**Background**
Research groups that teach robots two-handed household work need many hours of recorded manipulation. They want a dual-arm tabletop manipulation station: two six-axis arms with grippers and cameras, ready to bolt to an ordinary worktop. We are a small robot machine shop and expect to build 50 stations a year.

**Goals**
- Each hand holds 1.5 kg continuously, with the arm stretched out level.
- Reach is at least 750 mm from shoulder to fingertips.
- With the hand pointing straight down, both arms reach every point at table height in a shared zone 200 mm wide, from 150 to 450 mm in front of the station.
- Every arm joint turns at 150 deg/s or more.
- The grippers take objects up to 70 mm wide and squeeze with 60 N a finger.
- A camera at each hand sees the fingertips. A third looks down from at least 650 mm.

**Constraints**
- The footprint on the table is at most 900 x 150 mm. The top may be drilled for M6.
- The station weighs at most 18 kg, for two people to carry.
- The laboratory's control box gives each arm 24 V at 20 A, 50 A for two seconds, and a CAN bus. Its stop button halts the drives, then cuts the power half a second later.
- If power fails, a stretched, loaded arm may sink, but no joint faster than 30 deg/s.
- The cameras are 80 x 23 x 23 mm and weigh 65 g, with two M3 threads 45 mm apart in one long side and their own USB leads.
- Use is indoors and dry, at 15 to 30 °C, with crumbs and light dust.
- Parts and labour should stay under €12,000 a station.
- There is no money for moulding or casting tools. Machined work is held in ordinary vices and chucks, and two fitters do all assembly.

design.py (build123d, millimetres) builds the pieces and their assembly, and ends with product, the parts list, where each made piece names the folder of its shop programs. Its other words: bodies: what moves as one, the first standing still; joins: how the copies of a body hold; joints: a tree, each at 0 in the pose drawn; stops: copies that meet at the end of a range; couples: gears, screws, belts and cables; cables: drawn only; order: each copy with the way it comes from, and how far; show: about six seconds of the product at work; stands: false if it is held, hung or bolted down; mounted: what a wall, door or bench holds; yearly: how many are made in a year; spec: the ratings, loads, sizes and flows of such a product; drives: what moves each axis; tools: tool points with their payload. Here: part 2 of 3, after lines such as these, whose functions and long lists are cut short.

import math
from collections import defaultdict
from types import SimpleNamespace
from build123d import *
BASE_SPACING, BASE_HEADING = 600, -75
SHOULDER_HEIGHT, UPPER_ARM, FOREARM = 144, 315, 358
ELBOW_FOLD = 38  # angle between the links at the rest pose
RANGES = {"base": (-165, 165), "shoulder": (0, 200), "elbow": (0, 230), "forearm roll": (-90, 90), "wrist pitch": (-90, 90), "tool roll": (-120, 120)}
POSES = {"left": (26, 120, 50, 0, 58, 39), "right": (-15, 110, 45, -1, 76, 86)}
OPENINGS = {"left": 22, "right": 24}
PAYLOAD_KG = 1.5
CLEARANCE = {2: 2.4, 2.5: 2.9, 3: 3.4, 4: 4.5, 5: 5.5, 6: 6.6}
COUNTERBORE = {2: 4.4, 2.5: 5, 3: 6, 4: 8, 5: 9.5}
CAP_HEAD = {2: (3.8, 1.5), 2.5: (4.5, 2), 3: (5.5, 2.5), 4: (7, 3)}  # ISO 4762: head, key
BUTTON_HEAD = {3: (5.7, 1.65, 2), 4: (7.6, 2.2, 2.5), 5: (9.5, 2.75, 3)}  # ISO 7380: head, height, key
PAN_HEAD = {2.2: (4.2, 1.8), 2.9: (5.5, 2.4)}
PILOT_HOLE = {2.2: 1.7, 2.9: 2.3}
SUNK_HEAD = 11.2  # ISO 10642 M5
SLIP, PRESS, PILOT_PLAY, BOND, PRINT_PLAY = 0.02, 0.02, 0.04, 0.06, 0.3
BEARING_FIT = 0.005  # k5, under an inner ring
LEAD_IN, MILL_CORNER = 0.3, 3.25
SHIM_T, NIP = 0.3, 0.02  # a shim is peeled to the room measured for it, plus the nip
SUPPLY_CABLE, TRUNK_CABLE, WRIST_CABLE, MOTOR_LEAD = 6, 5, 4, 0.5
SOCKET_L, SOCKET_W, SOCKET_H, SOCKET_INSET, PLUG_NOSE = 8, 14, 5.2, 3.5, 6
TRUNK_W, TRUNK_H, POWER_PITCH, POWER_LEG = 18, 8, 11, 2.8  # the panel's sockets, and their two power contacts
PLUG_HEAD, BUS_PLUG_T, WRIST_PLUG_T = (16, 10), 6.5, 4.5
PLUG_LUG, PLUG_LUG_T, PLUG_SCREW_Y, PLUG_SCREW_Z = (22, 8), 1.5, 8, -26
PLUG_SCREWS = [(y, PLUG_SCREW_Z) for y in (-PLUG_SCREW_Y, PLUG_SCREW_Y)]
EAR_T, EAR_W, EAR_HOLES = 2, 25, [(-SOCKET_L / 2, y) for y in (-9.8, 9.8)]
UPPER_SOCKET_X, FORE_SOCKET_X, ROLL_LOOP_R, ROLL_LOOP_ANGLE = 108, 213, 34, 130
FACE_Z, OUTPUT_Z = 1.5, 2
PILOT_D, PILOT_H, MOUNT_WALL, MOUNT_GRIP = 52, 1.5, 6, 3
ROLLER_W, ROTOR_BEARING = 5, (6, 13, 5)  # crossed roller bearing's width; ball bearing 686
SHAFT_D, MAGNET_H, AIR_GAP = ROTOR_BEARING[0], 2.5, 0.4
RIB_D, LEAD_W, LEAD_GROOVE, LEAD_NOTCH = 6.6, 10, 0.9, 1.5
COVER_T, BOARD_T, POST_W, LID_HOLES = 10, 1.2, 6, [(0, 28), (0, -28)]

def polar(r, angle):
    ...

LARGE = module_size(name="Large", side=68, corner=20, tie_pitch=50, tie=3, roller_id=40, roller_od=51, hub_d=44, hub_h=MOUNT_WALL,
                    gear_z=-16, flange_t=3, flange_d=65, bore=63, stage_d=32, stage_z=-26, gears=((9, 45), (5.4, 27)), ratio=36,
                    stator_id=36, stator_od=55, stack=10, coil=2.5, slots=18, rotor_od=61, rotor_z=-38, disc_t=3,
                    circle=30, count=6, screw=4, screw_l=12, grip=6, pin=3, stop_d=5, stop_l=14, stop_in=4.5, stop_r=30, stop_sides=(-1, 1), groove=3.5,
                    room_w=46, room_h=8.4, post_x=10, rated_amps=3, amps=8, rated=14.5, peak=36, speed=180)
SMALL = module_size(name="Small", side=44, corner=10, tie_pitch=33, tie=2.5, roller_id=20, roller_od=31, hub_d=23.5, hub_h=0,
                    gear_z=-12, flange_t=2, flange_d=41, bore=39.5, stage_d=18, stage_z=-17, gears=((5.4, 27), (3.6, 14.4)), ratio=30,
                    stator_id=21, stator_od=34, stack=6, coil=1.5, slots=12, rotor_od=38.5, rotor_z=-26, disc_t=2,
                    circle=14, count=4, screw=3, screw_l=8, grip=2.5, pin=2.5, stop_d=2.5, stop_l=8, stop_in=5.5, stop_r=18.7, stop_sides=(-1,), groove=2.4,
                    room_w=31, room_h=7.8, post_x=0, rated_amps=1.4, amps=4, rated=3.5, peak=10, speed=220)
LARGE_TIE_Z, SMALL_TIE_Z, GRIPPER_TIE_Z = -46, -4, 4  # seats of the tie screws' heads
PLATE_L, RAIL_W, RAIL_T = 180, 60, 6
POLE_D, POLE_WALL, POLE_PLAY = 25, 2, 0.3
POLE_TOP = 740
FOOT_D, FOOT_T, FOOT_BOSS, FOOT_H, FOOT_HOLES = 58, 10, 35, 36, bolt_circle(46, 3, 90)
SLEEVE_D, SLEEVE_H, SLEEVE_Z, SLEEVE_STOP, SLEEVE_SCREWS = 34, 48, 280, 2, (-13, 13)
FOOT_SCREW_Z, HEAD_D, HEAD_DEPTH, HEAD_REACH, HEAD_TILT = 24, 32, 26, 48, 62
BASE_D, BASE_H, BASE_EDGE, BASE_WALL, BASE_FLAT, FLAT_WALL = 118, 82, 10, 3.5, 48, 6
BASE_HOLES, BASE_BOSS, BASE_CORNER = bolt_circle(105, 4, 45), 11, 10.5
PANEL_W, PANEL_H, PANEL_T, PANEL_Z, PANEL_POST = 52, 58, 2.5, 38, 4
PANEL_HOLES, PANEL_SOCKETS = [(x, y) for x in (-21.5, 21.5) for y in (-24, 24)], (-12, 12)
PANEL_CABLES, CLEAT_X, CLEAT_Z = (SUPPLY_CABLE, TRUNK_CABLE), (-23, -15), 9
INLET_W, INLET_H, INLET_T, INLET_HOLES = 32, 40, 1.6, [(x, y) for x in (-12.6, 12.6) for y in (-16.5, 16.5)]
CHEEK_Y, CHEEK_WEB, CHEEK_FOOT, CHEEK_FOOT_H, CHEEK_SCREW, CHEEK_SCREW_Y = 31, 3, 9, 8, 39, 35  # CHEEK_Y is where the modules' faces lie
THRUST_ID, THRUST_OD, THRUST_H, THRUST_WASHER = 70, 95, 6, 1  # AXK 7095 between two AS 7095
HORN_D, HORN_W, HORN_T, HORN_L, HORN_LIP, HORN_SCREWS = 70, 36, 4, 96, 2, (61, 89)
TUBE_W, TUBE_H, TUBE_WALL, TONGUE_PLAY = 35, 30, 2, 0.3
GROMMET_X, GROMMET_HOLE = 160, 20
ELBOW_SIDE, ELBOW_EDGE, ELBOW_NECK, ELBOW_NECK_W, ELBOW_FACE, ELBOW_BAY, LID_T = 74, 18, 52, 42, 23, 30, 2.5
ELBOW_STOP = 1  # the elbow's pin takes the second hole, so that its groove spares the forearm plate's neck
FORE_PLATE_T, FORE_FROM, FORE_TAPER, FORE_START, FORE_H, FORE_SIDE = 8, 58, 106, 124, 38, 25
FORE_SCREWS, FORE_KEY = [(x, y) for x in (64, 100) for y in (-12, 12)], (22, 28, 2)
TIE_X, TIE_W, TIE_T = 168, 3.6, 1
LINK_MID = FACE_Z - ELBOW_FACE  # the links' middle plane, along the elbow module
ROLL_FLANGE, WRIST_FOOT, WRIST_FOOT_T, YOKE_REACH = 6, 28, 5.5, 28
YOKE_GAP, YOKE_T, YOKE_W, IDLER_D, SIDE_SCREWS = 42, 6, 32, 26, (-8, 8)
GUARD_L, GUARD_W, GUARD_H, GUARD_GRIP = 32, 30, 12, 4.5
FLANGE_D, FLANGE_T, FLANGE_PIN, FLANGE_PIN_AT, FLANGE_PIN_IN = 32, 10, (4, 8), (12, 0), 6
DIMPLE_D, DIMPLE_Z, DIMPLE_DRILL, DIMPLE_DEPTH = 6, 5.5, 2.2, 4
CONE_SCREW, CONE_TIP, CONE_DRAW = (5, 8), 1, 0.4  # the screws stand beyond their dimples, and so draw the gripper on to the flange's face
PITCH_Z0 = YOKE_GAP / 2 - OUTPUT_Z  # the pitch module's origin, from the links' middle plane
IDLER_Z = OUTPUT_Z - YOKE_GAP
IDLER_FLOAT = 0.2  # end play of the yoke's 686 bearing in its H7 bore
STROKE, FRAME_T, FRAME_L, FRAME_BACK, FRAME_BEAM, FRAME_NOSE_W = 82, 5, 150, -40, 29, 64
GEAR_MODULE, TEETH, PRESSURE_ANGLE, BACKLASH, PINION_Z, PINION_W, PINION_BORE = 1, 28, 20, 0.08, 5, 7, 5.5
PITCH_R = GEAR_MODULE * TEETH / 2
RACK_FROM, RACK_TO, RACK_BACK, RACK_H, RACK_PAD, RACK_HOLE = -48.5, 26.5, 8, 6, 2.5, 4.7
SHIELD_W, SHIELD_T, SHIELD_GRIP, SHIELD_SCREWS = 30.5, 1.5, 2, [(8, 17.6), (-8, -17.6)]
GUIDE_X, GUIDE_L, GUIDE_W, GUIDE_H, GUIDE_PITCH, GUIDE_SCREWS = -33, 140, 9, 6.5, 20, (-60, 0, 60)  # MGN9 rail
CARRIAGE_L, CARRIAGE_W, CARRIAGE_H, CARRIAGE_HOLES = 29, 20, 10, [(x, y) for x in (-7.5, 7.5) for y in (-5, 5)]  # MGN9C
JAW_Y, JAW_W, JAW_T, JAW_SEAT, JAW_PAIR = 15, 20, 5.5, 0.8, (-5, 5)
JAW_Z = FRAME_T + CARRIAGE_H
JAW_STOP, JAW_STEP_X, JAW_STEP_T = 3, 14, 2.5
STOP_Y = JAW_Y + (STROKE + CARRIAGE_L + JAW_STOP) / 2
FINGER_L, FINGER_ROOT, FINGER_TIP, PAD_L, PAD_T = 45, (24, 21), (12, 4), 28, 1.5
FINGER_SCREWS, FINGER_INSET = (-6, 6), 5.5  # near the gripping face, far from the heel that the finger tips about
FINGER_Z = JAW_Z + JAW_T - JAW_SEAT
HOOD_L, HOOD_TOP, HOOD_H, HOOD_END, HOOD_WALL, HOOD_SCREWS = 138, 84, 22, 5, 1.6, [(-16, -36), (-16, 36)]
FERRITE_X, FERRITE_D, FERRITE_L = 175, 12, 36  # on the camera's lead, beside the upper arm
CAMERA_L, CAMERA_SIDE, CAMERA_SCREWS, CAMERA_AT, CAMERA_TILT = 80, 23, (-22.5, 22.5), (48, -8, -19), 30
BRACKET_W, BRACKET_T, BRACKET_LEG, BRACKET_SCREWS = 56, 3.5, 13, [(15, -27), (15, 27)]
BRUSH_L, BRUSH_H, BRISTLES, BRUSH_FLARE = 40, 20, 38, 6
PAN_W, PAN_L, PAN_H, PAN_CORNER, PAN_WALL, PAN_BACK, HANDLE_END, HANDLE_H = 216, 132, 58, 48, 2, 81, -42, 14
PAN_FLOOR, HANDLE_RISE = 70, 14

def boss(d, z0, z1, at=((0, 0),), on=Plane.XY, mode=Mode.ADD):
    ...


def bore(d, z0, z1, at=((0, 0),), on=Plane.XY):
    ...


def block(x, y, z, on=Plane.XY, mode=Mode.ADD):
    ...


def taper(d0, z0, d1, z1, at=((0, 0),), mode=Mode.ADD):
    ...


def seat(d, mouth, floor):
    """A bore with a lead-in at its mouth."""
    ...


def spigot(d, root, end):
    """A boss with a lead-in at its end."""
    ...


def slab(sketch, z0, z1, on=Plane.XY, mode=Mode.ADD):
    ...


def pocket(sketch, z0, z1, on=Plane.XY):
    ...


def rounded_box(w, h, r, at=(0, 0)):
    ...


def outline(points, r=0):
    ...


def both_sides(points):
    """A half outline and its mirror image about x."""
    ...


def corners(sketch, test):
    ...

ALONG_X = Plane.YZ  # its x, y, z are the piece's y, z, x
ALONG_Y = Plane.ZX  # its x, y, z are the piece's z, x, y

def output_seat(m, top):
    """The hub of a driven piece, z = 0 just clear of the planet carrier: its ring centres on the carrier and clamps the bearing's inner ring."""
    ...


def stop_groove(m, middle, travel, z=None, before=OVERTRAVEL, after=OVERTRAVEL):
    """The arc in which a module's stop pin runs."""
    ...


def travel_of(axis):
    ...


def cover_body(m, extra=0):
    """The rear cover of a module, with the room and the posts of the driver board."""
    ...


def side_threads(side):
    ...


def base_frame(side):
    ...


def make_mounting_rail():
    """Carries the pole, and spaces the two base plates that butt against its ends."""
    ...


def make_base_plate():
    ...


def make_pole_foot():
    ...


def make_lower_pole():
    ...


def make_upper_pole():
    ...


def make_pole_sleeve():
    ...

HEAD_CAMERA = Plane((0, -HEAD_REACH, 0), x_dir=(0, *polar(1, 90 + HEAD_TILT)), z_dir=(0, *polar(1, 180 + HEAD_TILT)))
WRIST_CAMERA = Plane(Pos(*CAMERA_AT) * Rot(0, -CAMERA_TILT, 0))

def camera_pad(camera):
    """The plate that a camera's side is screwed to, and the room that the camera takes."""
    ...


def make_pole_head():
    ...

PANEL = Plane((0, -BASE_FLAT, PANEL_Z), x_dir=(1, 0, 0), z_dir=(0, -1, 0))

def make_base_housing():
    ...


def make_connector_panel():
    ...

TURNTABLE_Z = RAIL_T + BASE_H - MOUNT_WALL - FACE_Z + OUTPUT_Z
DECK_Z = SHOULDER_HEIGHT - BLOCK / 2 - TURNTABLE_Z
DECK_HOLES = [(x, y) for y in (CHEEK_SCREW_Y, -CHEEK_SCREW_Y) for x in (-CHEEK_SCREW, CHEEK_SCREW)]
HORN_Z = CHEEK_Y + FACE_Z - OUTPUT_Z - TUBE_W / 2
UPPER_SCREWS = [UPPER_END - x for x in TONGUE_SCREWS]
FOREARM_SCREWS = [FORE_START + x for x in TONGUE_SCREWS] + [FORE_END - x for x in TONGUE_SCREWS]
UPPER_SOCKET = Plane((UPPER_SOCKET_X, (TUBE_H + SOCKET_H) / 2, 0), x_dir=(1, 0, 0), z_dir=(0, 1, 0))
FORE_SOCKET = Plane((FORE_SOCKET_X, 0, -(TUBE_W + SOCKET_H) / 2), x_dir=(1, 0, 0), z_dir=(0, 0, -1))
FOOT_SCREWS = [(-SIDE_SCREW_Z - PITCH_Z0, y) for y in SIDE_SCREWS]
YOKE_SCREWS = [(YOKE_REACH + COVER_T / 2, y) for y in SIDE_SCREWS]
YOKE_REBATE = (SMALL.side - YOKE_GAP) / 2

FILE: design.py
def make_pitch_cover():
    with BuildPart() as p:
        cover_body(SMALL)
        side_threads(1)
        boss(SHAFT_D + 2, IDLER_Z, SMALL.back_z)
        spigot(SHAFT_D + BEARING_FIT, IDLER_Z, IDLER_Z - ROTOR_BEARING[2])  # seat of the yoke's 686 bearing
    return p.part


def make_yoke_drive_plate():
    with BuildSketch() as s:
        Circle(SMALL.side / 2 - 0.5)
        Rectangle(YOKE_REACH + COVER_T, YOKE_W, align=(Align.MIN, Align.CENTER))
        fillet(corners(s, lambda x, y: 0 < x < YOKE_REACH), 8)
        fillet(corners(s, lambda x, y: x > YOKE_REACH), 3)
    with BuildPart() as p:
        slab(s.sketch, 0, YOKE_T)
        output_seat(SMALL, YOKE_T)
        stop_groove(SMALL, 270, travel_of("wrist pitch"))
        bridge_seat()
    return p.part


def bridge_seat():
    block((YOKE_REACH, YOKE_REACH + COVER_T), (-YOKE_W, YOKE_W), (0, YOKE_REBATE), mode=Mode.SUBTRACT)
    bore(CLEARANCE[3], 0, YOKE_T, YOKE_SCREWS)
    bore(COUNTERBORE[3], YOKE_REBATE + SMALL.grip, YOKE_T, YOKE_SCREWS)


def make_yoke_idler_plate():
    with BuildSketch() as s:
        Circle(IDLER_D / 2)
        add(outline(both_sides([polar(IDLER_D / 2, 84), (YOKE_REACH - 1, YOKE_W / 2), (YOKE_REACH + COVER_T, YOKE_W / 2)])))
        fillet(corners(s, lambda x, y: x > YOKE_REACH), 3)
    with BuildPart() as p:
        slab(s.sketch, 0, YOKE_T)
        seat(ROTOR_BEARING[1], 0, ROTOR_BEARING[2] + IDLER_FLOAT)
        bore(ROTOR_BEARING[1] - 2, 0, YOKE_T)
        bridge_seat()
    return p.part


def make_yoke_bridge():
    with BuildPart() as p:
        cover_body(SMALL)
        for side in (-1, 1):
            side_threads(side)
    return p.part


def make_plug_guard():
    """Covers the tool roll's plug and shares its screws; the harness passes through from side to side."""
    face, middle, play = SMALL.side / 2, SMALL.back_z + GUARD_L / 2, 2 * PRINT_PLAY
    with BuildPart() as p:
        slab(rounded_box(GUARD_W, GUARD_L, 4, (0, middle)), face, face + GUARD_H, ALONG_X)
        fillet(p.edges().group_by(Axis.X)[-1], 1.2)
        block((face, face + WRIST_PLUG_T + PRINT_PLAY), (-GUARD_W, GUARD_W), (SMALL.back_z, SMALL.socket_z + (PLUG_HEAD[1] + play) / 2), mode=Mode.SUBTRACT)
        pocket(rounded_box(PLUG_LUG[0] + play, PLUG_LUG[1] + play, 2, (0, PLUG_SCREW_Z)), face, face + PLUG_LUG_T, ALONG_X)
        bore(CLEARANCE[2], face, face + GUARD_H, PLUG_SCREWS, ALONG_X)
        bore(COUNTERBORE[2], face + GUARD_GRIP, face + GUARD_H, PLUG_SCREWS, ALONG_X)
    return p.part


SPIGOT_R = (FLANGE_D - PILOT_PLAY) / 2


def make_tool_flange():
    with BuildPart() as p:
        spigot(2 * SPIGOT_R, 0, FLANGE_T)
        output_seat(SMALL, FLANGE_T)
        bore(FLANGE_PIN[0] - PRESS, FLANGE_T - FLANGE_PIN_IN - 1, FLANGE_T, [FLANGE_PIN_AT])
        with Locations(*[Plane((0, s * SPIGOT_R, DIMPLE_Z), z_dir=(0, s, 0)) for s in (-1, 1)]):
            CounterSinkHole(DIMPLE_DRILL / 2, DIMPLE_D / 2, DIMPLE_DEPTH, 90)
    return p.part


# ================================================================ gripper
def make_gripper_cover():
    rim = SMALL.back_z - FLANGE_T
    with BuildPart() as p:
        cover_body(SMALL, FLANGE_T)
        seat(FLANGE_D, rim, SMALL.back_z)
        stop_groove(SMALL, 180, travel_of("tool roll"), rim)
        bore(CONE_SCREW[0], -SMALL.side, SMALL.side, [(rim + DIMPLE_Z + CONE_DRAW, 0)], ALONG_Y)
        bore(FLANGE_PIN[0] + SLIP, SMALL.back_z, SMALL.board_z, [FLANGE_PIN_AT])
    return p.part


def make_gripper_frame():
    """Its nose ends flush with the module, out of the camera's view."""
    beam, half = FRAME_BACK + FRAME_BEAM, FRAME_NOSE_W / 2
    with BuildPart() as p:
        slab(outline(both_sides([(FRAME_BACK, FRAME_L / 2), (beam, FRAME_L / 2), (beam, half), (SMALL.side / 2, half)]), MILL_CORNER), 0, FRAME_T)
        bore(2 * PITCH_R + 4, 0, FRAME_T)
        bore(CLEARANCE[SMALL.tie], 0, FRAME_T, SMALL.ties)
        bore(COUNTERBORE[SMALL.tie], GRIPPER_TIE_Z - FACE_Z, FRAME_T, SMALL.ties)
        bore(SMALL.stop_d + SLIP, 0, FRAME_T, SMALL.stop)
        bore(3, 0, FRAME_T, [(GUIDE_X, y) for y in GUIDE_SCREWS])
        bore(JAW_STOP - PRESS, 0, FRAME_T, [(GUIDE_X, y) for y in (-STOP_Y, STOP_Y)])
        bore(CLEARANCE[3], 0, FRAME_T, HOOD_SCREWS + BRACKET_SCREWS)
        bore(COUNTERBORE[3], FRAME_T / 2, FRAME_T, HOOD_SCREWS + BRACKET_SCREWS)
        bore(2, 0, FRAME_T, SHIELD_SCREWS)
    return p.part


def gear_outline():
    base_r, root_r, tip_r = PITCH_R * math.cos(math.radians(PRESSURE_ANGLE)), PITCH_R - 1.25 * GEAR_MODULE, PITCH_R + 1.1 * GEAR_MODULE

    def involute(r):
        angle = math.acos(base_r / r)
        return math.degrees(math.tan(angle) - angle)

    half = 90 / TEETH - math.degrees(BACKLASH / 2 / PITCH_R) + involute(PITCH_R)
    radii = [base_r + (tip_r - base_r) * (k / 5) ** 1.5 for k in range(6)]
    with BuildSketch() as s:
        with BuildLine():
            for at in (360 * k / TEETH for k in range(TEETH)):
                rise, fall = ([polar(r, at + side * (half - involute(r))) for r in radii] for side in (-1, 1))
                Line(polar(root_r, at - half), rise[0])
                Spline(*rise)
                Line(rise[-1], fall[-1])
                Spline(*fall[::-1])
                Polyline(fall[0], polar(root_r, at + half), polar(root_r, at + 360 / TEETH - half))
        make_face()
    return s.sketch


def pinion_blank():
    with BuildPart() as p:
        boss(SMALL.hub_d, -OUTPUT_Z, PINION_Z)
        boss(2 * (PITCH_R + GEAR_MODULE), PINION_Z, PINION_Z + PINION_W)
        seat(SMALL.roller_id, -OUTPUT_Z, 0)
        bore(PINION_BORE, 0, PINION_Z + PINION_W)
    return p.part


def make_pinion():
    with BuildPart() as p:
        add(pinion_blank())
        slab(gear_outline(), -OUTPUT_Z, PINION_Z + PINION_W, mode=Mode.INTERSECT)
        output_seat(SMALL, PINION_Z + PINION_W)
    return p.part


RACK_PITCH = math.pi * GEAR_MODULE
RACK_GAPS = [k * RACK_PITCH for k in range(math.ceil(RACK_FROM / RACK_PITCH), math.floor(RACK_TO / RACK_PITCH) + 1)]


def rack_blank():
    with BuildPart() as p:
        block((-RACK_BACK, GEAR_MODULE), (RACK_FROM, RACK_TO), (-RACK_H - RACK_PAD, -RACK_PAD))
        block((-RACK_BACK, PITCH_R - SHIELD_W / 2 - 0.5), (JAW_Y - JAW_W / 2, RACK_TO), (-RACK_PAD, 0))
        bore(3, -RACK_H - RACK_PAD, 0, [(-RACK_HOLE, JAW_Y + y) for y in JAW_PAIR])
    return p.part


def make_rack():
    """Pitch line on x = 0, teeth toward +x, a gap at y = 0 where the pinion stands with the jaws shut."""
    slope, half = math.tan(math.radians(PRESSURE_ANGLE)), RACK_PITCH / 4 + BACKLASH / 2
    with BuildSketch() as gaps:
        with Locations(*[(0, y) for y in RACK_GAPS]):
            Polygon(*both_sides([(x, half + x * slope) for x in (-1.25 * GEAR_MODULE, GEAR_MODULE)]), align=None)
    with BuildPart() as p:
        add(rack_blank())
        pocket(gaps.sketch, -RACK_H - RACK_PAD, 0)
    return p.part


def make_pinion_guard():
    """Stands between the racks and roofs the pinion and both meshes, under the jaw plates."""
    roof, between = JAW_Z - RACK_PAD + 0.5, 2 * (PITCH_R - GEAR_MODULE - 1)
    with BuildPart() as p:
        slab(rounded_box(between, SMALL.side, 2), FRAME_T, roof)
        bore(2 * PITCH_R + 4, FRAME_T, roof)
        slab(rounded_box(SHIELD_W, SMALL.side, 2), roof, roof + SHIELD_T)
        bore(CLEARANCE[2], FRAME_T, JAW_Z, SHIELD_SCREWS)
        bore(COUNTERBORE[2], FRAME_T + SHIELD_GRIP, JAW_Z, SHIELD_SCREWS)
    return p.part


def make_guide_rail():
    holes = [(0, k * GUIDE_PITCH) for k in range(-3, 4)]
    with BuildPart() as p:
        block((-GUIDE_W / 2, GUIDE_W / 2), (-GUIDE_L / 2, GUIDE_L / 2), (0, GUIDE_H))
        bore(1.6, -GUIDE_L, GUIDE_L, [(GUIDE_H - 2, x) for x in (-GUIDE_W / 2, GUIDE_W / 2)], ALONG_Y)
        bore(3.5, 0, GUIDE_H, holes)
        bore(6, 3, GUIDE_H, holes)
    return p.part


def make_carriage():
    way = GUIDE_W / 2 + 0.05
    with BuildPart() as p:
        block((-CARRIAGE_W / 2, CARRIAGE_W / 2), (-CARRIAGE_L / 2, CARRIAGE_L / 2), (2, CARRIAGE_H))
        block((-way, way), (-CARRIAGE_L, CARRIAGE_L), (0, GUIDE_H + 0.3), mode=Mode.SUBTRACT)
        boss(1.52, -CARRIAGE_L / 2, CARRIAGE_L / 2, [(GUIDE_H - 2, x) for x in (-GUIDE_W / 2, GUIDE_W / 2)], ALONG_Y)
        bore(3, CARRIAGE_H - 3, CARRIAGE_H, CARRIAGE_HOLES)
    return p.part


def make_jaw_plate():
    back, front = GUIDE_X - CARRIAGE_W / 2 - 2, PITCH_R + RACK_BACK + 1
    fingers = [(x, s * FINGER_INSET) for x in FINGER_SCREWS for s in (-1, 1)]
    with BuildPart() as p:
        slab(rounded_box(front - back, JAW_W, 3, ((front + back) / 2, 0)), 0, JAW_T)
        half = FINGER_ROOT[0] / 2 + PRINT_PLAY / 2
        block((-half, half), (-JAW_W, JAW_W), (JAW_T - JAW_SEAT, JAW_T), mode=Mode.SUBTRACT)
        block((JAW_STEP_X, front), (-JAW_W, JAW_W), (JAW_STEP_T, JAW_T), mode=Mode.SUBTRACT)  # the camera looks over this step
        bore(CLEARANCE[3], 0, JAW_T, [(GUIDE_X + x, y) for x, y in CARRIAGE_HOLES] + fingers)
        bore(CLEARANCE[3], 0, JAW_T, [(s * (PITCH_R + RACK_HOLE), y) for s in (-1, 1) for y in JAW_PAIR])
        bore(COUNTERBORE[3], 0, JAW_T / 2, fingers)
    return p.part


def finger_face(start):
    """The gripping face from start to the tip, as (z, x)."""
    return outline(both_sides([(z, (FINGER_ROOT[0] + (FINGER_TIP[0] - FINGER_ROOT[0]) * z / FINGER_L) / 2) for z in (start, FINGER_L)]))


def make_finger():
    """The gripping face lies on y = 0."""
    with BuildPart() as p:
        with BuildSketch(ALONG_X):
            with BuildLine():
                flank = Polyline((FINGER_TIP[1], FINGER_L), (0, FINGER_L), (0, 0), (FINGER_ROOT[1], 0), (FINGER_ROOT[1], 8))
                TangentArc(flank @ 1, flank @ 0, tangent=(0, 1))
            make_face()
        extrude(amount=FINGER_ROOT[0], both=True)
        slab(finger_face(0), -1, JAW_W, ALONG_Y, Mode.INTERSECT)
        bore(PILOT_HOLE[2.9], 0, 12, [(x, JAW_Y - FINGER_INSET - PAD_T) for x in FINGER_SCREWS])
    return p.part


def make_finger_pad():
    with BuildPart() as p:
        extrude(finger_face(FINGER_L - PAD_L), PAD_T, dir=(0, 0, 1))
        fillet(p.edges().filter_by(Axis.Z), 1.5)
    return p.part


def make_gripper_hood():
    def roof(less):
        half = [(0, HOOD_L / 2 - less), (less - HOOD_END, HOOD_L / 2 - less), (less - HOOD_H, HOOD_TOP / 2 - less)]
        return outline([(y, z) for z, y in both_sides(half)])

    front, motor = FRAME_BACK + FRAME_BEAM, SMALL.side + 2 * PRINT_PLAY
    with BuildPart() as p:
        slab(roof(0), FRAME_BACK, front, ALONG_X)
        fillet(p.edges().filter_by(lambda e: e.bounding_box().max.Z < -1), 2)
        pocket(roof(HOOD_WALL), FRAME_BACK + HOOD_WALL, front - HOOD_WALL, ALONG_X)
        boss(8, 1 - HOOD_H, 0, HOOD_SCREWS)
        bore(PILOT_HOLE[2.9], -12, 0, HOOD_SCREWS)
        pocket(rounded_box(motor, motor, SMALL.corner), -HOOD_H, 0)
    return p.part


def make_camera_bracket():
    """Straddles the gripper's module on two legs."""
    back, half = SMALL.side / 2 + PRINT_PLAY, FRAME_NOSE_W / 2
    with BuildPart() as p:
        slab(outline([(0, back - BRACKET_LEG), (0, back + 3), (-15, back + 10), (-23, back + 15), (-23, back + 9), (-BRACKET_LEG, back - BRACKET_LEG)]), -half, half, ALONG_Y)
        pocket(rounded_box(2 * back, 2 * back, SMALL.corner), SMALL.back_z, 0)
        camera_pad(WRIST_CAMERA)
        bore(PILOT_HOLE[2.9], -12, 0, BRACKET_SCREWS)
    return p.part


# ================================================================ what the grippers hold; z = 0 at the fingertips
def make_brush():
    thick = OPENINGS["left"]
    with BuildPart() as p:
        slab(rounded_box(BRUSH_L, thick, 6), 3 - BRUSH_H, 3)
        fillet(p.edges().group_by(Axis.Z)[0], 3)
        for z, more in ((3, -1), (3 + BRISTLES, BRUSH_FLARE)):
            with BuildSketch(Plane.XY.offset(z)):
                RectangleRounded(BRUSH_L + more, thick + 2 * more, 6)
        loft()
    return p.part


def make_dustpan():
    lip, floor = PAN_BACK + PAN_L, PAN_FLOOR
    with BuildPart() as p:
        for less, mode in ((0, Mode.ADD), (PAN_WALL, Mode.SUBTRACT)):
            for z, draft in ((floor - PAN_H - 8, 0), (floor - less, 7)):
                with BuildSketch(Plane.XY.offset(z)):
                    with Locations((PAN_BACK + PAN_L, 0)):
                        RectangleRounded(2 * (PAN_L - less - draft), PAN_W + 14 - 2 * (less + draft), PAN_CORNER - less)
            loft(mode=mode)
        with BuildSketch(Plane.XZ):
            with BuildLine():
                rim = ThreePointArc((lip, floor - 0.5), (PAN_BACK + PAN_L / 2, floor - 0.75 * PAN_H), (PAN_BACK - 1, floor - PAN_H - 4))
                Polyline(rim @ 1, (PAN_BACK - 1, floor + 1), (lip, floor + 1), rim @ 0)
            make_face()
        extrude(amount=PAN_W, both=True, mode=Mode.INTERSECT)
        reach, handle = PAN_BACK + PAN_WALL - HANDLE_END, Plane(Pos(PAN_BACK + PAN_WALL + 0.5, 0, floor - PAN_H - 2) * Rot(0, -HANDLE_RISE, 0))
        slab(rounded_box(reach, OPENINGS["right"], 3, (-reach / 2, 0)), 0, HANDLE_H, handle)
        block((PAN_BACK - 3, PAN_BACK + PAN_WALL + 0.5), (-9, 9), (floor - PAN_H - 2, floor - PAN_H + HANDLE_H - 3))
        pocket(rounded_box(reach - 8, OPENINGS["right"] - 2 * PAN_WALL, 3, (-reach / 2, 0)), -1, HANDLE_H - PAN_WALL, handle)
        bore(9, 0, HANDLE_H, [(14 - reach, 0)], handle)
    return p.part


# ================================================================ standard parts
def hex_socket(key, top, depth):
    with BuildSketch() as s:
        RegularPolygon(key / 2, 6, major_radius=False)
    pocket(s.sketch, top - depth, top)


def make_cap_screw(d, length):
    with BuildPart() as p:
        boss(d, -length, 0)
        boss(CAP_HEAD[d][0], 0, d)
        hex_socket(CAP_HEAD[d][1], d, 0.55 * d)
    return p.part


def make_button_screw(d, length):
    head, height, key = BUTTON_HEAD[d]
    with BuildPart() as p:
        boss(d, -length, 0)
        boss(head, 0, height / 3)
        taper(head, height / 3, 0.55 * head, height)
        hex_socket(key, height, 0.7 * height)
    return p.part


def make_sunk_screw(d, length):
    with BuildPart() as p:
        boss(d, -length, 0)
        taper(SUNK_HEAD, 0, d, (d - SUNK_HEAD) / 2)
        hex_socket(3, 0, 2)
    return p.part


def make_set_screw(d, length):
    with BuildPart() as p:
        boss(d, -length, 0)
        hex_socket(d / 2, 0, 2)
    return p.part


def make_cone_screw(d, length):
    cone = (d - CONE_TIP) / 2
    with BuildPart() as p:
        add(make_set_screw(d, length - cone))
        taper(d, cone - length, CONE_TIP, -length)
    return p.part


def make_tapping_screw(d, length):
    head, height = PAN_HEAD[d]
    with BuildPart() as p:
        boss(d, 0.8 * d - length, 0)
        taper(d, 0.8 * d - length, 0.2 * d, -length)
        spigot(head, 0, height)
        hex_socket(0.7 * d, height, height / 2)
    return p.part


def make_pin(d, length):
    with BuildPart() as p:
        boss(d, 0, length)
        chamfer(p.edges().filter_by(GeomType.CIRCLE), d / 10)
    return p.part


# ================================================================ where each copy goes, what it moves with, and when it is fitted
PLACES, BODIES = defaultdict(list), defaultdict(list, station=[])
JOINS, JOINTS, STOPS, COUPLES, DRIVES, TOOLS, CABLES, ORDER = [], [], [], [], [], [], [], []
X, Y, Z = Vector(1, 0, 0), Vector(0, 1, 0), Vector(0, 0, 1)
SIDEWAYS = Rot(90, 0, 0)


def frame(origin, x_dir, z_dir):
    return Plane(origin, x_dir=x_dir, z_dir=z_dir).location


def point(place, *xyz):
    return [round(v, 4) for v in (place * Pos(*xyz or (0, 0, 0))).position]


def way(place, direction):
    return [round(v, 7) for v in (place * Pos(Vector(direction).normalized())).position - place.position]


def copy(piece, body, place):
    PLACES[piece].append(place)
    BODIES[body].append(f"{piece}-{len(PLACES[piece])}")
    return BODIES[body][-1]


def put(copies, place=None, side=Z, travel=60):
    step = {"put": [copies] if isinstance(copies, str) else list(copies)}
    return step if place is None else step | {"from": way(place, side), "travel": travel}


def group(name, *steps):
    ORDER.append({"group": name, "steps": list(steps)})
    return "@" + name


def screws(piece, body, place, points, z, side=1):
    """The step that drives a pattern of screws, their heads seated at z on the given side. Machine screws go in with medium thread locker."""
    return put([copy(piece, body, place * Pos(x, y, z) * Rot(90 - 90 * side, 0, 0)) for x, y in points], place, Z * side, 45)


def hinge(name, on, moves, place, axis, **more):
    JOINTS.append({"name": name, "type": "hinge", "on": on, "moves": moves, "at": point(place), "axis": way(place, axis), **more})


def cable(d, *stations, finish="black rubber"):
    CABLES.append({"d": d, "finish": finish, "through": [[body, point(place, *at), way(place, along)] for body, place, at, along in stations]})


def module_core(m, name, joint, at, turned, stop=0):
    """Everything of a module but its cover and board. at: its frame on the fixed link; turned: the driven piece's frame."""
    axis = next(j for j in JOINTS if j["name"] == joint)
    fixed, driven, rotor, output = axis["on"], axis["moves"], f"{name} rotor", turned * Pos(0, 0, -OUTPUT_Z)
    housing, ring, carrier, shell = (copy(f"{m.name} {piece}", fixed, at) for piece in ("front housing", "ring gear", "stator carrier", "barrel"))
    sun, disc, magnets = (copy(f"{m.name} {piece}", rotor, at) for piece in ("sun shaft", "rotor disc", "magnet ring"))
    planets = copy(f"{m.name} planet carrier", driven, output)
    stator = copy(f"{m.name} stator", fixed, at * Pos(0, 0, m.stack_z))
    rollers = [copy(f"{m.name} output bearing {part} ring", body, at * Pos(0, 0, -ROLLER_W)) for part, body in (("outer", fixed), ("inner", driven))]
    balls = [copy(f"Ball bearing {part} ring", body, at * Pos(0, 0, m.stage_z - ROTOR_BEARING[2])) for part, body in (("outer", fixed), ("inner", rotor))]
    pilot = [copy(f"Pilot bearing {part} ring", body, at * Pos(0, 0, -ROLLER_W)) for part, body in (("outer", driven), ("inner", rotor))]
    shim = copy(f"{m.name} bearing shim", fixed, at * Pos(0, 0, -ROLLER_W - SHIM_T))
    encoder = copy("Encoder magnet", rotor, at * Pos(0, 0, m.rotor_z + 1 - MAGNET_H))
    pin = copy(f"Stop pin {m.stop_d}x{m.stop_l}", fixed, at * Pos(*m.stop[stop], FACE_Z - m.stop_in))
    JOINS.extend([[carrier, ring, "glue"], [stator, carrier, "glue"], [magnets, disc, "glue"], [disc, sun, "press"], [encoder, disc, "glue"], [pin, housing, "press"],
                  [rollers[1], planets, "press"], [balls[1], sun, "press"], [pilot[1], sun, "press"]])
    # Retaining compound takes the play out of these seats; the pilot bearing's cures under 10 N, which preloads both rotor bearings.
    JOINS.extend([[rollers[0], housing, "glue"], [ring, housing, "glue"], [pilot[0], planets, "glue"]])
    JOINTS.append({"name": rotor, "type": "hinge", "on": fixed, "moves": rotor, "at": point(at), "axis": axis["axis"]})
    COUPLES.append({"follows": rotor, "drive": joint, "ratio": m.ratio, "between": [sun, planets], "unit": True})
    level, groove = m.flange_z - 0.4, LEAD_GROOVE / 2 - m.side / 2  # the lead is taped to the carrier's flange and into the barrel's groove
    cable(MOTOR_LEAD, (fixed, at, (1 - m.stator_od / 2, 0, level - 0.2), -X), (fixed, at, (groove + 1.6, 0, level), -X),
          (fixed, at, (groove, 0, level - 1.6), -Z), (fixed, at, (groove, 0, m.cover_z - 0.2), -Z))
    adapter = group(f"{name} adapter", put(carrier), put(balls, at))
    # A press guides the finished bell over the stator and on to the knurl, while its anvil bears on the sun's stem through the planet carrier.
    bell = group(f"{name} bell", put(disc), put(magnets, at))
    core = group(f"{name} core", put(housing), put(pin, at), put(rollers, at, -Z), put(shim, at, -Z), put([ring, planets, sun], at, -Z),
                 put(adapter, at, -Z), put(pilot, at), put(stator, at, -Z), put(bell, at, -Z), put(encoder, at, -Z), put(shell, at, -Z))
    return SimpleNamespace(core=core, motor=[stator, magnets], body=fixed, pin=pin)


def plugged(piece, body, socket, place):
    plug = copy(piece, body, place)
    JOINS.append([plug, socket, "press"])
    return put(plug, place, X, 12)


def module_board(m, name, body, at):
    """The steps that fit a driver board in its cover, and those that plug the motor and the bus in from outside."""
    mouths = {"Motor socket": at * Rot(0, 0, 180) * Pos(m.socket_x, 0, m.motor_z), "Bus socket": at * Pos(m.socket_x, 0, m.socket_z)}
    board, sockets = copy(f"{m.name} driver board", body, at * Pos(0, 0, m.board_z)), [copy(piece, body, mouth) for piece, mouth in mouths.items()]
    JOINS.extend([socket, board, "solder"] for socket in sockets)
    fitted = [put(group(f"{name} driver", put(board), put(sockets, at, -Z)), at), screws("Cap screw M2x5", body, at, m.posts, m.board_z + BOARD_T)]
    plugs = "Motor plug", "Bus plug" if m is LARGE else "Wrist plug"
    return fitted, *(plugged(piece, body, socket, mouth) for piece, socket, mouth in zip(plugs, sockets, mouths.values()))


def large_module(name, joint, at, turned, stop=0, housed=True):
    """A large module, closed on the bench. One that goes into a housing takes its short section of the harness with it."""
    unit = module_core(LARGE, name, joint, at, turned, stop)
    board, lead, unit.plug = module_board(LARGE, name, unit.body, at)
    cover = group(f"{name} cover", put(copy("Large cover", unit.body, at)), *board)
    unit.whole = group(f"{name} module", put(unit.core), put(cover, at, -Z), screws("Cap screw M3x35", unit.body, at, LARGE.ties, LARGE_TIE_Z, -1),
                       lead, *([unit.plug] if housed else []))
    unit.mount = screws("Cap screw M3x10", unit.body, at, LARGE.ties, FACE_Z + MOUNT_GRIP)
    return unit

def small_module(name, joint, at, turned, tied=True, guarded=False):
    """A small module, built on the cover that is already on the arm."""
    unit = module_core(SMALL, name, joint, at, turned)
    board, lead, plug = module_board(SMALL, name, unit.body, at)
    ORDER.extend([*board, put(unit.core, at), lead])
    if tied:
        ORDER.append(screws("Cap screw M2.5x30", unit.body, at, SMALL.ties, SMALL_TIE_Z))
    screw, grip = ("Cap screw M2x8", GUARD_GRIP) if guarded else ("Cap screw M2x5", PLUG_LUG_T)
    unit.plug = [plug, *([put(copy("Plug guard", unit.body, at), at, X)] if guarded else []),
                 screws(screw, unit.body, at * ALONG_X.location, PLUG_SCREWS, SMALL.side / 2 + grip)]
    return unit


def coupling(body, place):
    """Where two sections of the harness meet, on a link's tube."""
    socket = copy("Cable socket", body, place)
    return [put(socket, place), screws("Tapping screw 2.2x6.5", body, place, EAR_HOLES, EAR_T - SOCKET_H / 2), plugged("Cable plug", body, socket, place)]


def bonded(piece, body, place, link):
    fitting = copy(piece, body, place)
    JOINS.append([fitting, link, "glue"])
    return fitting


def output_screws(m, body, place):
    return screws(f"Cap screw M{m.screw}x{m.screw_l}", body, place, m.screws, m.grip)


def tube_screws(body, place, stations):
    return [screws("Button screw M4x8", body, place, [(x, 0) for x in stations], s * TUBE_W / 2, s) for s in (1, -1)]


def drive(joint, m, *units):
    # The shoulder's torques are those of its two modules together, though only the first motor is named
    DRIVES.append({"joint": joint, "by": units[0].motor, "rated": m.rated * len(units), "peak": m.peak * len(units), "speed": m.speed})


def parks_on(unit, joint, piece):
    """The piece rests on the module's stop pin at the folded end of the joint's range."""
    STOPS.append({"joint": joint, "at": next(j["range"][0] for j in JOINTS if j["name"] == joint), "between": [piece, unit.pin]})
    return piece


def mounted_camera(name, body, bracket, place):
    return group(name, put(bracket), put(copy("Depth camera", body, place), place, X),
                 screws("Cap screw M3x8", body, place * ALONG_X.location, [(y, 0) for y in CAMERA_SCREWS], -CAMERA_SIDE / 2 - BRACKET_T, -1))


def usb_plugs(body, camera, x, y):
    plug, end = copy("USB plug", body, camera * Pos(0, CAMERA_L / 2, 0)), Pos(x, y - 14, 3)
    JOINS.append([plug, f"Depth camera-{len(PLACES['Depth camera'])}", "press"])  # held by its sprung shell and pulled by hand
    ORDER.extend([put(plug, camera, Y, 12), put(copy("USB plug", "station", end), end)])


def arm_skeleton(arm, side):
    """The links' frames and bodies, and the six axes."""
    q = POSES[arm]
    a = SimpleNamespace(name=arm, side=side, base=base_frame(side), joint={axis: f"{arm} {axis}" for axis in RANGES})
    a.body = ["station"] + [f"{arm} {link}" for link in ("shoulder block", "upper arm", "forearm", "wrist", "yoke", "hand")]
    a.block = a.base * Rot(0, 0, q[0])
    a.upper = a.block * Pos(0, 0, SHOULDER_HEIGHT) * Rot(0, q[1] - 180, 0)
    a.fore = a.upper * Pos(UPPER_ARM, 0, 0) * Rot(0, 180 - ELBOW_FOLD - q[2], 0)
    a.wrist = a.fore * Pos(FOREARM, 0, 0) * Rot(q[3], 0, 0)
    a.yoke = a.wrist * Rot(0, q[4], 0)
    a.j1 = a.base * Pos(0, 0, TURNTABLE_Z - OUTPUT_Z)
    a.j2 = [a.block * frame((0, s * (CHEEK_Y + FACE_Z), SHOULDER_HEIGHT), Z, -Y * s) for s in (1, -1)]
    a.j3 = a.upper * frame((UPPER_ARM, LINK_MID, 0), -X, -Y)
    a.j4 = a.fore * frame((FOREARM - WRIST_FOOT - OUTPUT_Z, 0, 0), Y, X)
    a.j5 = a.wrist * frame((0, -PITCH_Z0, 0), Z, -Y)
    a.j6 = a.yoke * frame((YOKE_REACH - SMALL.back_z, 0, 0), Z, X)
    a.flange = a.j6 * Pos(0, 0, OUTPUT_Z) * Rot(0, 0, q[5])
    a.j7 = a.flange * Pos(0, 0, FLANGE_T - SMALL.back_z)
    a.hand = a.j7 * Pos(0, 0, FACE_Z)
    a.panel = a.base * Pos(0, 0, RAIL_T) * PANEL.location
    lines = [(a.j1, Z), (a.upper, Y), (a.fore, -Y), (a.j4, Z), (a.wrist, Y), (a.flange, Z)]
    for k, (axis, (low, high)) in enumerate(RANGES.items()):
        hinge(a.joint[axis], a.body[k], a.body[k + 1], *lines[k], range=[low - q[k], high - q[k]])
    return a


INNER_SOCKET = Pos(SOCKET_L / 2, 0, -PANEL_POST - INLET_T - SOCKET_H / 2)  # its plug slides in between the other sockets' rows of legs
OUTER_SOCKETS = [frame((0, y, SOCKET_L - PANEL_POST), Z, Y) for y in PANEL_SOCKETS]


def fit_base(a):
    body, at = "station", a.base * Pos(0, 0, RAIL_T)
    unit = large_module(f"{a.name} J1", a.joint["base"], a.j1, a.block * Pos(0, 0, TURNTABLE_Z))
    drive(a.joint["base"], LARGE, unit)
    board = copy("Inlet board", body, a.panel * Pos(0, 0, -PANEL_POST - INLET_T))
    mouths = [a.panel * mouth for mouth in (INNER_SOCKET, *OUTER_SOCKETS)]
    sockets = [copy(piece, body, mouth) for piece, mouth in zip(("Bus socket", "Trunk socket", "Trunk socket"), mouths)]
    JOINS.extend([socket, board, "solder"] for socket in sockets)
    plugs = [plugged(piece, body, socket, mouth) for piece, socket, mouth in zip(("Cable plug", "Trunk plug", "Trunk plug"), sockets, mouths)]
    inlet = group(f"{a.name} inlet", put(board), put(sockets[0], a.panel, -Z), put(sockets[1:], a.panel))
    panel = group(f"{a.name} panel", put(copy("Connector panel", body, a.panel)), put(inlet, a.panel, -Z),
                  screws("Tapping screw 2.2x6.5", body, a.panel, INLET_HOLES, -PANEL_POST - INLET_T, -1), plugs[0])
    base = group(f"{a.name} pedestal", put(copy("Base housing", body, at)), put(unit.whole, at, -Z, 100), unit.mount,
                 put(panel, a.panel), screws("Button screw M3x8", body, a.panel, PANEL_HOLES, PANEL_T))
    plate = copy("Base plate", body, Pos(a.side * BASE_SPACING / 2, 0, 0))
    ORDER.extend([put(plate, at), put(base, at), screws("Sunk screw M5x16", body, a.base, BASE_HOLES, 0, -1), *plugs[1:]])


def fit_shoulder(a):
    body, table, top = a.body[1], a.block * Pos(0, 0, TURNTABLE_Z), a.base * Pos(0, 0, RAIL_T + BASE_H)
    # The thrust bearing is preloaded against the base module's own bearing, and takes most of the arm's tilting moment off it.
    thrust = [copy(f"Thrust bearing {part}", on, top * Pos(0, 0, SHIM_T - NIP + z)) for part, on, z in (("cage", "station", 0), ("washer", body, THRUST_H - THRUST_WASHER))]
    ORDER.extend([put(copy("Thrust shim", "station", top), top), put(thrust, top), put(copy("Turntable", body, table), table), output_screws(LARGE, body, table)])
    units = []
    for s, at, letter, piece in zip((1, -1), a.j2, "ab", ("Shoulder horn", "Mirrored shoulder horn")):
        horn = a.upper * frame((0, s * (HORN_Z + TUBE_W / 2), 0), X, -Y * s)
        units.append(large_module(f"{a.name} J2{letter}", a.joint["shoulder"], at, horn, housed=False))
        cheek = group(f"{a.name} cheek {letter}", put(copy("Shoulder cheek", body, at)), put(units[-1].whole, at, -Z), units[-1].mount,
                      put(parks_on(units[-1], a.joint["shoulder"], copy(piece, a.body[2], horn)), horn), output_screws(LARGE, a.body[2], horn))
        ORDER.append(put(cheek, a.block))
    drive(a.joint["shoulder"], LARGE, *units)
    fit_upper_beam(a)
    ORDER.extend([screws("Cap screw M4x14", body, table, DECK_HOLES, DECK_Z + CHEEK_FOOT_H), *(unit.plug for unit in units)])
    for at in a.j2:
        ORDER.extend([put(copy("Shoulder cover", body, at), at, -Z, 70), screws("Button screw M3x8", body, at, LID_HOLES, LARGE.back_z - LID_T, -1)])


def fit_upper_beam(a):
    body, at = a.body[2], a.upper * SIDEWAYS
    a.tube, grommet = copy("Upper arm tube", body, at), copy("Grommet", body, a.upper * Pos(GROMMET_X, 0, TUBE_H / 2))
    beam = group(f"{a.name} upper beam", put(a.tube), put(grommet, a.upper, Z, 10), put(bonded("Upper arm root", body, at, a.tube), at, -X, 70))
    ORDER.append(put(beam, at, X, 120))
    ORDER.extend(screws("Button screw M5x12", body, at, [(x, 0) for x in HORN_SCREWS], s * (TUBE_W / 2 + HORN_T), s) for s in (1, -1))


def fit_elbow(a):
    """As the module goes in, a cord draws its lead's straight plug down the tube and out through the grommet."""
    body, at = a.body[2], a.upper * SIDEWAYS
    a.elbow = unit = large_module(f"{a.name} J3", a.joint["elbow"], a.j3, a.fore * SIDEWAYS * Pos(0, 0, OUTPUT_Z - LINK_MID), ELBOW_STOP)
    drive(a.joint["elbow"], LARGE, unit)
    ORDER.extend([put(bonded("Elbow housing", body, a.j3, a.tube), at, X), *tube_screws(body, at, UPPER_SCREWS), put(unit.whole, a.j3, -Z, 75), unit.mount,
                  put(copy("Elbow lid", body, a.j3 * Pos(0, 0, LARGE.back_z)), a.j3, -Z), screws("Button screw M3x8", body, a.j3, LID_HOLES, LARGE.back_z - LID_T, -1),
                  *coupling(body, at * UPPER_SOCKET.location)])


def fit_forearm(a):
    body, at = a.body[3], a.fore * SIDEWAYS
    plate, link = at * Pos(0, 0, OUTPUT_Z - LINK_MID), copy("Forearm tube", body, at)
    tie = copy("Cable tie", body, at * Pos(TIE_X, 0, 0))
    JOINS.append([tie, link, "tie"])
    ORDER.extend([put(parks_on(a.elbow, a.joint["elbow"], copy("Forearm plate", body, plate)), plate), output_screws(LARGE, body, plate),
                  put(bonded("Forearm root", body, at, link), at, -Z), screws("Cap screw M4x12", body, plate, FORE_SCREWS, LARGE.hub_h + FORE_PLATE_T / 2),
                  put(link, at, X), put(bonded("Roll cover", body, a.j4, link), at, X), *tube_screws(body, at, FOREARM_SCREWS),
                  *coupling(body, at * FORE_SOCKET.location), put(tie) | {"in_place": "tied"}])


def wrist_axis(a, number, axis, at, turned, guarded=False):
    unit = small_module(f"{a.name} J{number}", a.joint[axis], at, turned, guarded=guarded)
    drive(a.joint[axis], SMALL, unit)
    ORDER.extend(unit.plug)


def fit_wrist(a):
    wrist, yoke, hand = a.body[4:]
    foot, plate, idler = a.wrist * frame((-WRIST_FOOT, 0, 0), Y, X), *(a.yoke * frame((0, s * YOKE_GAP / 2, 0), X, Y * s) for s in (-1, 1))
    wrist_axis(a, 4, "forearm roll", a.j4, foot)
    cover = copy("Pitch cover", wrist, a.j5)
    bracket = group(f"{a.name} wrist bracket", put(copy("Wrist foot", wrist, foot)), put(cover, foot),
                    screws("Cap screw M3x8", wrist, foot, FOOT_SCREWS, WRIST_FOOT - SMALL.side / 2 - SMALL.grip, -1))
    ORDER.extend([put(bracket, foot), output_screws(SMALL, wrist, foot)])
    wrist_axis(a, 5, "wrist pitch", a.j5, plate)
    cheek, rings = copy("Yoke idler plate", yoke, idler), [copy("Ball bearing outer ring", yoke, idler), copy("Ball bearing inner ring", wrist, idler)]
    JOINS.append([rings[1], cover, "press"])
    ORDER.extend([put(copy("Yoke drive plate", yoke, plate), plate), output_screws(SMALL, yoke, plate), put(rings, idler), put(cheek, idler), put(copy("Yoke bridge", yoke, a.j6), a.j6),
                  *[screws("Cap screw M3x8", yoke, side, YOKE_SCREWS, YOKE_REBATE + SMALL.grip) for side in (plate, idler)]])
    wrist_axis(a, 6, "tool roll", a.j6, a.flange, guarded=True)
    flange, dowel = copy("Tool flange", hand, a.flange), copy("Dowel pin 4x8", hand, a.flange * Pos(*FLANGE_PIN_AT, FLANGE_T - FLANGE_PIN_IN))
    JOINS.append([dowel, flange, "press"])
    ORDER.extend([put(group(f"{a.name} flange", put(flange), put(dowel, a.flange)), a.flange), output_screws(SMALL, hand, a.flange)])


def fit_gripper(a):
    body, at, joint, shift = a.body[6], a.hand, f"{a.name} grip", OPENINGS[a.name] / 2
    gear, turned = f"{a.name} pinion", a.j7 * Pos(0, 0, OUTPUT_Z) * Rot(0, 0, -math.degrees(shift / PITCH_R))
    hinge(joint, body, gear, at, -Z, range=[math.degrees(v / PITCH_R) for v in (-shift, STROKE / 2 - shift)])
    ORDER.append(put(copy("Gripper cover", body, a.j7), at))
    seated = SPIGOT_R - (DIMPLE_D - CONE_TIP) / 2 + CONE_DRAW + CONE_SCREW[1]
    ORDER.extend(screws("Cone screw M5x8", body, a.flange * ALONG_Y.location, [(DIMPLE_Z + CONE_DRAW, 0)], s * seated, s) for s in (1, -1))
    unit = small_module(f"{a.name} J7", joint, a.j7, turned, tied=False)
    DRIVES.append({"joint": joint, "by": unit.motor, "rated": 2, "peak": 2.2, "speed": SMALL.speed})  # its driver's limit: 78 N a finger
    plate, pinion = copy("Gripper frame", body, at), copy("Pinion", gear, turned)
    pins = [copy("Stop pin 3x12", body, at * Pos(GUIDE_X, y, 0)) for y in (STOP_Y, -STOP_Y)]
    JOINS.extend([pin, plate, "press"] for pin in pins)
    jaws = {s: (f"{a.name} finger {letter}", at * Pos(0, s * (JAW_Y + shift), JAW_Z)) for s, letter in ((1, "a"), (-1, "b"))}
    carriages = [copy("Carriage", finger, jaw * Pos(GUIDE_X, 0, -CARRIAGE_H)) for finger, jaw in jaws.values()]
    ORDER.extend([put(group(f"{a.name} gripper frame", put(plate), put(pins, at)), at), screws("Cap screw M2.5x40", body, a.j7, SMALL.ties, GRIPPER_TIE_Z),
                  *unit.plug, put(pinion, at), output_screws(SMALL, gear, turned),
                  put(copy("Gripper hood", body, at), at, -X), screws("Tapping screw 2.9x13", body, at, HOOD_SCREWS, FRAME_T / 2),
                  put([copy("Guide rail", body, at * Pos(GUIDE_X, 0, FRAME_T)), *carriages], at),
                  screws("Cap screw M3x8", body, at, [(GUIDE_X, y) for y in GUIDE_SCREWS], FRAME_T + 3)])
    camera = mounted_camera(f"{a.name} camera", body, copy("Camera bracket", body, at), at * WRIST_CAMERA.location)
    ORDER.extend([put(camera, at, X), screws("Tapping screw 2.9x13", body, at, BRACKET_SCREWS, FRAME_T / 2)])
    closing = []
    for s, (finger, jaw) in jaws.items():
        side = at * Rot(0, 0, 90 - 90 * s) * Pos(0, shift, 0)
        rack, tip = copy("Rack", finger, side * Pos(-PITCH_R, 0, JAW_Z)), copy("Finger", finger, side * Pos(0, PAD_T, FINGER_Z))
        pad = copy("Finger pad", finger, side * Pos(0, 0, FINGER_Z) * ALONG_Y.location)
        JOINS.append([pad, tip, "glue"])
        JOINTS.append({"name": finger, "type": "slide", "on": body, "moves": finger, "at": point(jaw, GUIDE_X, 0, -5), "axis": way(side, Y), "range": [-shift, STROKE / 2 - shift]})
        COUPLES.append({"follows": finger, "drive": joint, "ratio": math.radians(PITCH_R), "between": [rack, pinion]})
        whole = group(f"{finger} jaw", put(copy("Jaw plate", finger, jaw)), put(tip, at), put(pad, side, -Y),
                      screws("Tapping screw 2.9x13", finger, jaw, [(x, -s * FINGER_INSET) for x in FINGER_SCREWS], JAW_T / 2, -1))
        ORDER.append(put(rack, at))
        screw, grip = ("Cap screw M3x10", JAW_T) if s > 0 else ("Button screw M3x8", JAW_STEP_T)
        closing += [put(whole, at), screws("Cap screw M3x8", finger, jaw * Pos(GUIDE_X, 0, 0), CARRIAGE_HOLES, JAW_T),
                    screws(screw, finger, jaw, [(-s * (PITCH_R + RACK_HOLE), y) for y in JAW_PAIR], grip)]
    ORDER.extend([put(copy("Pinion guard", body, at), at), screws("Cap screw M2x5", body, at, SHIELD_SCREWS, FRAME_T + SHIELD_GRIP), *closing])
    TOOLS.append({"on": plate, "at": point(at, 0, 0, FINGER_Z + FINGER_L - PAD_L / 2), "payload_kg": PAYLOAD_KG})


def lay_harness(a):
    """The bus in three made-up sections, and the camera's own lead."""
    ground, block_, upper, fore, wrist, yoke, hand = a.body
    edge, end, big, small = PLUG_HEAD[0] / 2, PLUG_HEAD[1] / 2, (LARGE.side + BUS_PLUG_T) / 2, (SMALL.side + WRIST_PLUG_T) / 2
    zl, zs, apart = LARGE.socket_z, SMALL.socket_z, TRUNK_CABLE / 2
    inlet, outlet = ([(ground, a.panel, (x, y, CLEAT_Z), -X) for x in (-TRUNK_W / 2, CLEAT_X[0])] for y in PANEL_SOCKETS)
    cable(SUPPLY_CABLE, *inlet, (ground, a.base, (-60, -59, 22), (-1, 0, -0.4)), (ground, a.base, (-130, -40, SUPPLY_CABLE / 2), -X))
    cable(WRIST_CABLE, (ground, a.panel * INNER_SOCKET, (SOCKET_L, 0, 0), X), (ground, a.base, (30.5, -30.5, 39), (1, 1.2, -0.4)), (ground, a.j1, (big, -edge, zl), Y))

    def round_module(j2, s, z):
        """From a shoulder module's plug, round its rear corner and out through the cover's cleat."""
        return [(block_, j2, (big, s * edge, z), Y * s), (block_, j2, (big, s * 14, z), Y * s), (block_, j2, (14, s * big, z), -X), (block_, j2, (-50, s * big, z), -X)]

    def backward(stations):
        return [(body, place, at, -Vector(along)) for body, place, at, along in stations[::-1]]

    # shoulder section: from the panel to the upper arm's socket
    back, run, lid = (TUBE_H + SOCKET_H) / 2, (TUBE_W + SOCKET_H) / 2, LINK_MID - LARGE.back_z + LID_T + 4
    cable(TRUNK_CABLE, *outlet, (ground, a.base, (-55, -64, 48), (-1, 0, -0.2)), (ground, a.base, (-105, -40, 35), Y),
          (ground, a.base, (-85, -15, 35), X), (ground, a.base, (-66, -38, 38), (0.3, -1, 0)), *backward(round_module(a.j2[1], -1, zl - apart)))
    cable(TRUNK_CABLE, *round_module(a.j2[1], -1, zl + apart), (block_, a.block, (-62, -52, 72), (-0.6, 1, 0)), (block_, a.block, (-76, 0, 72), Y),
          (block_, a.block, (-62, 52, 72), (0.6, 1, 0)), *backward(round_module(a.j2[0], 1, zl + apart)))
    cable(TRUNK_CABLE, *round_module(a.j2[0], 1, zl - apart), (block_, a.block, (-60, 80, 70), -X), (block_, a.block, (-92, 58, 112), (0, -0.5, 1)),
          (block_, a.block, (-68, 14, 150), (1, -0.5, 0.3)), (upper, a.upper, (UPPER_SOCKET_X - 40, 0, back + 2), (1, 0, -0.15)), (upper, a.upper, (UPPER_SOCKET_X - SOCKET_L, 0, back), X))
    # elbow section: through the upper arm to the forearm's socket
    cable(TRUNK_CABLE, (upper, a.upper, (UPPER_SOCKET_X + SOCKET_L, 0, back), X), (upper, a.upper, (GROMMET_X - 18, 0, back + 5), X),
          (upper, a.upper, (GROMMET_X, 0, TUBE_H / 2 - 1), (1, 0, -1)), (upper, a.upper, (GROMMET_X + 32, 0, 0), X), (upper, a.j3, (ELBOW_NECK + 1, 0, LINK_MID), -X),
          (upper, a.j3, (big, 0, LINK_MID - 16), -Z), (upper, a.j3, (big, 0, zl + end), -Z))
    cable(WRIST_CABLE, (upper, a.j3, (big, 0, zl - end), -Z), (upper, a.upper, (UPPER_ARM - 34, lid + 7, 15), (0.4, 0, 1)),
          (upper, a.upper, (UPPER_ARM, lid, 36), X), (upper, a.upper, (UPPER_ARM + 35, lid, 0), -Z),
          (fore, a.fore, (60, 31, 8), (1, -0.1, -0.3)), (fore, a.fore, (FORE_START, 27, 0), (1, -0.15, 0)), (fore, a.fore, (FOREARM_SCREWS[1], run + 1.8, 0), (1, -0.15, 0)),
          (fore, a.fore, (TIE_X, run - 0.4, 0), X), (fore, a.fore, (FORE_SOCKET_X - SOCKET_L, run, 0), X))
    # wrist section: all outside, with a loop at each axis; the pitch loop stands clear beside the idler plate
    cable(WRIST_CABLE, (fore, a.fore, (FORE_SOCKET_X + SOCKET_L, run, 0), X), (fore, a.fore, (FOREARM_SCREWS[3], run + 2, 0), X),
          (fore, a.j4, (small + 0.5, 0, SMALL.back_z - ROLL_FLANGE - 2), Z), (fore, a.j4, (small, 0, zs - end), Z))
    cable(WRIST_CABLE, (fore, a.j4, (small, edge, zs), Y), (fore, a.j4, (small + 2, 32, zs + 4), (0, 1, 0.2)), (fore, a.j4, (12, 50, zs + 2), (-1, 0, -0.3)),
          (wrist, a.wrist, (-68, -2, 38), (0.1, -0.1, -1)), (wrist, a.wrist, (-42, 13, 25.5), (1, 0.3, -0.1)), (wrist, a.j5, (small, edge, zs + apart), -Y))
    cable(WRIST_CABLE, (wrist, a.j5, (small, edge, zs - apart), Y), (wrist, a.j5, (small, 19, zs - apart), Y), (wrist, a.wrist, (-32, 31, 22), (0, 1, -0.3)),
          (wrist, a.wrist, (-18, 44, 8), (1, 0.2, -0.9)), (yoke, a.yoke, (18, 45, 14), (1, -0.2, 0.8)), (yoke, a.j6, (small, -29, zs), Y), (yoke, a.j6, (small, -edge, zs), Y))
    # The tool roll's loop is a hairpin round the housings; its bend travels half as far as the hand, so its length stays the same.
    roll = POSES[a.name][5]
    bend, hand_z = ROLL_LOOP_ANGLE + roll / 2, zs + OUTPUT_Z + FLANGE_T - SMALL.back_z

    def hairpin(body, angle, z, along):
        return body, a.j6 * Rot(0, 0, angle), (ROLL_LOOP_R, 0, z), along

    cable(WRIST_CABLE, (yoke, a.j6, (small, edge, zs), Y), (yoke, a.j6, (small, GUARD_W / 2, zs), Y), hairpin(yoke, bend - 45, zs + 5, (0, 1, 0.3)),
          hairpin(yoke, bend, (zs + hand_z) / 2, Z), hairpin(hand, bend - 30, hand_z - 4, (0, -1, 0.4)), (hand, a.j7, (small, edge, zs), -Y))
    camera, top, x = a.hand * WRIST_CAMERA.location, TUBE_H / 2 + 2.2, a.side * (BASE_SPACING / 2 + 25)
    usb_plugs(hand, camera, x + 30, 110)
    ferrite = [(upper, a.upper, (FERRITE_X + s * FERRITE_L / 2, -46, 22), -X) for s in (1, -1)]
    if a.name == "left":  # only this lead has a ferrite moulded on
        cable(FERRITE_D, *ferrite)
    cable(3.5, (hand, camera, (0, CAMERA_L / 2 + 14, 0), Y), (hand, a.hand, (25, 98, -70), -Z), (fore, a.fore, (275, -42, 12), (-0.7, 0.5, 0.5)), (fore, a.fore, (225, -5, 24), (-1, 0.3, -0.15)),
          (fore, a.fore, (TIE_X, 0, top), -X), (fore, a.fore, (115, -30, 29), (-1, -0.8, 0)), (fore, a.fore, (70, -62, 0), (-0.6, -0.4, -0.7)),
          *ferrite, (block_, a.block, (-62, -45, 205), (-0.8, 0.1, -1)), (ground, Pos(x, 0, 0), (-30, 125, 45), (0, 0.6, -1)),
          *[(ground, Pos(x, 0, 3), (*at, 0), along) for at, along in (((-30, 190), Y), ((0, 220), X), ((30, 190), -Y), ((30, 110), -Y))])


def fit_pole():
    body, foot, sleeve, top = "station", Pos(0, 0, RAIL_T), Pos(0, 0, SLEEVE_Z), Pos(0, 0, POLE_TOP)
    behind, camera = ALONG_Y.location, top * HEAD_CAMERA.location
    head = mounted_camera("overhead camera", body, copy("Pole head", body, top), camera)
    ORDER.extend([put(copy("Pole foot", body, foot), foot), screws("Sunk screw M5x16", body, Pos(), FOOT_HOLES, 0, -1),
                  put(copy("Lower pole", body, foot * Pos(0, 0, FOOT_T)), foot), screws("Set screw M4x4", body, foot * behind, [(FOOT_SCREW_Z, 0)], POLE_D / 2 + 4),
                  put(copy("Pole sleeve", body, sleeve), foot), put(copy("Upper pole", body, sleeve * Pos(0, 0, SLEEVE_STOP / 2)), foot),
                  screws("Set screw M4x4", body, sleeve * behind, [(z, 0) for z in SLEEVE_SCREWS], POLE_D / 2 + 4),
                  put(head, foot), screws("Tapping screw 2.9x9.5", body, top * behind, [(-HEAD_DEPTH / 2, 0)], HEAD_D / 2 + 0.5)])
    usb_plugs(body, camera, 40, 80)
    cable(3.5, (body, camera, (0, CAMERA_L / 2 + 14, 0), Y), (body, camera, (-30, CAMERA_L / 2 + 30, 10), (-1, 0, 0.5)), (body, top, (0, 17, -130), -Z),
          (body, sleeve, (0, 20, 0), -Z), (body, foot, (0, 24, 80), -Z), (body, Pos(), (0, 95, 3), Y), (body, Pos(), (20, 115, 3), X), (body, Pos(), (40, 80, 3), -Y))


ORDER.append(put(copy("Mounting rail", "station", Pos())))
ARMS = [arm_skeleton("left", -1), arm_skeleton("right", 1)]
for each in ARMS:
    for stage in (fit_base, fit_shoulder, fit_elbow, fit_forearm, fit_wrist, fit_gripper, lay_harness):
        stage(each)
fit_pole()
for each, prop in zip(ARMS, ("Brush", "Dustpan")):
    ORDER.append(put(copy(prop, each.body[6], each.hand * Pos(0, 0, FINGER_Z + FINGER_L)), each.hand, Z, 30))


def copies(name, piece):
    return [place * piece for place in PLACES[name]]


if __name__ == "__main__":
    assembly = Compound(children=[
        *copies("Mounting rail", make_mounting_rail()),  # Mounting rail
        *copies("Base plate", make_base_plate()),  # Base plate
        *copies("Pole foot", make_pole_foot()),  # Pole foot
        *copies("Lower pole", make_lower_pole()),  # Lower pole
        *copies("Pole sleeve", make_pole_sleeve()),  # Pole sleeve
        *copies("Upper pole", make_upper_pole()),  # Upper pole
        *copies("Pole head", make_pole_head()),  # Pole head
        *copies("Base housing", make_base_housing()),  # Base housing
        *copies("Connector panel", make_connector_panel()),  # Connector panel
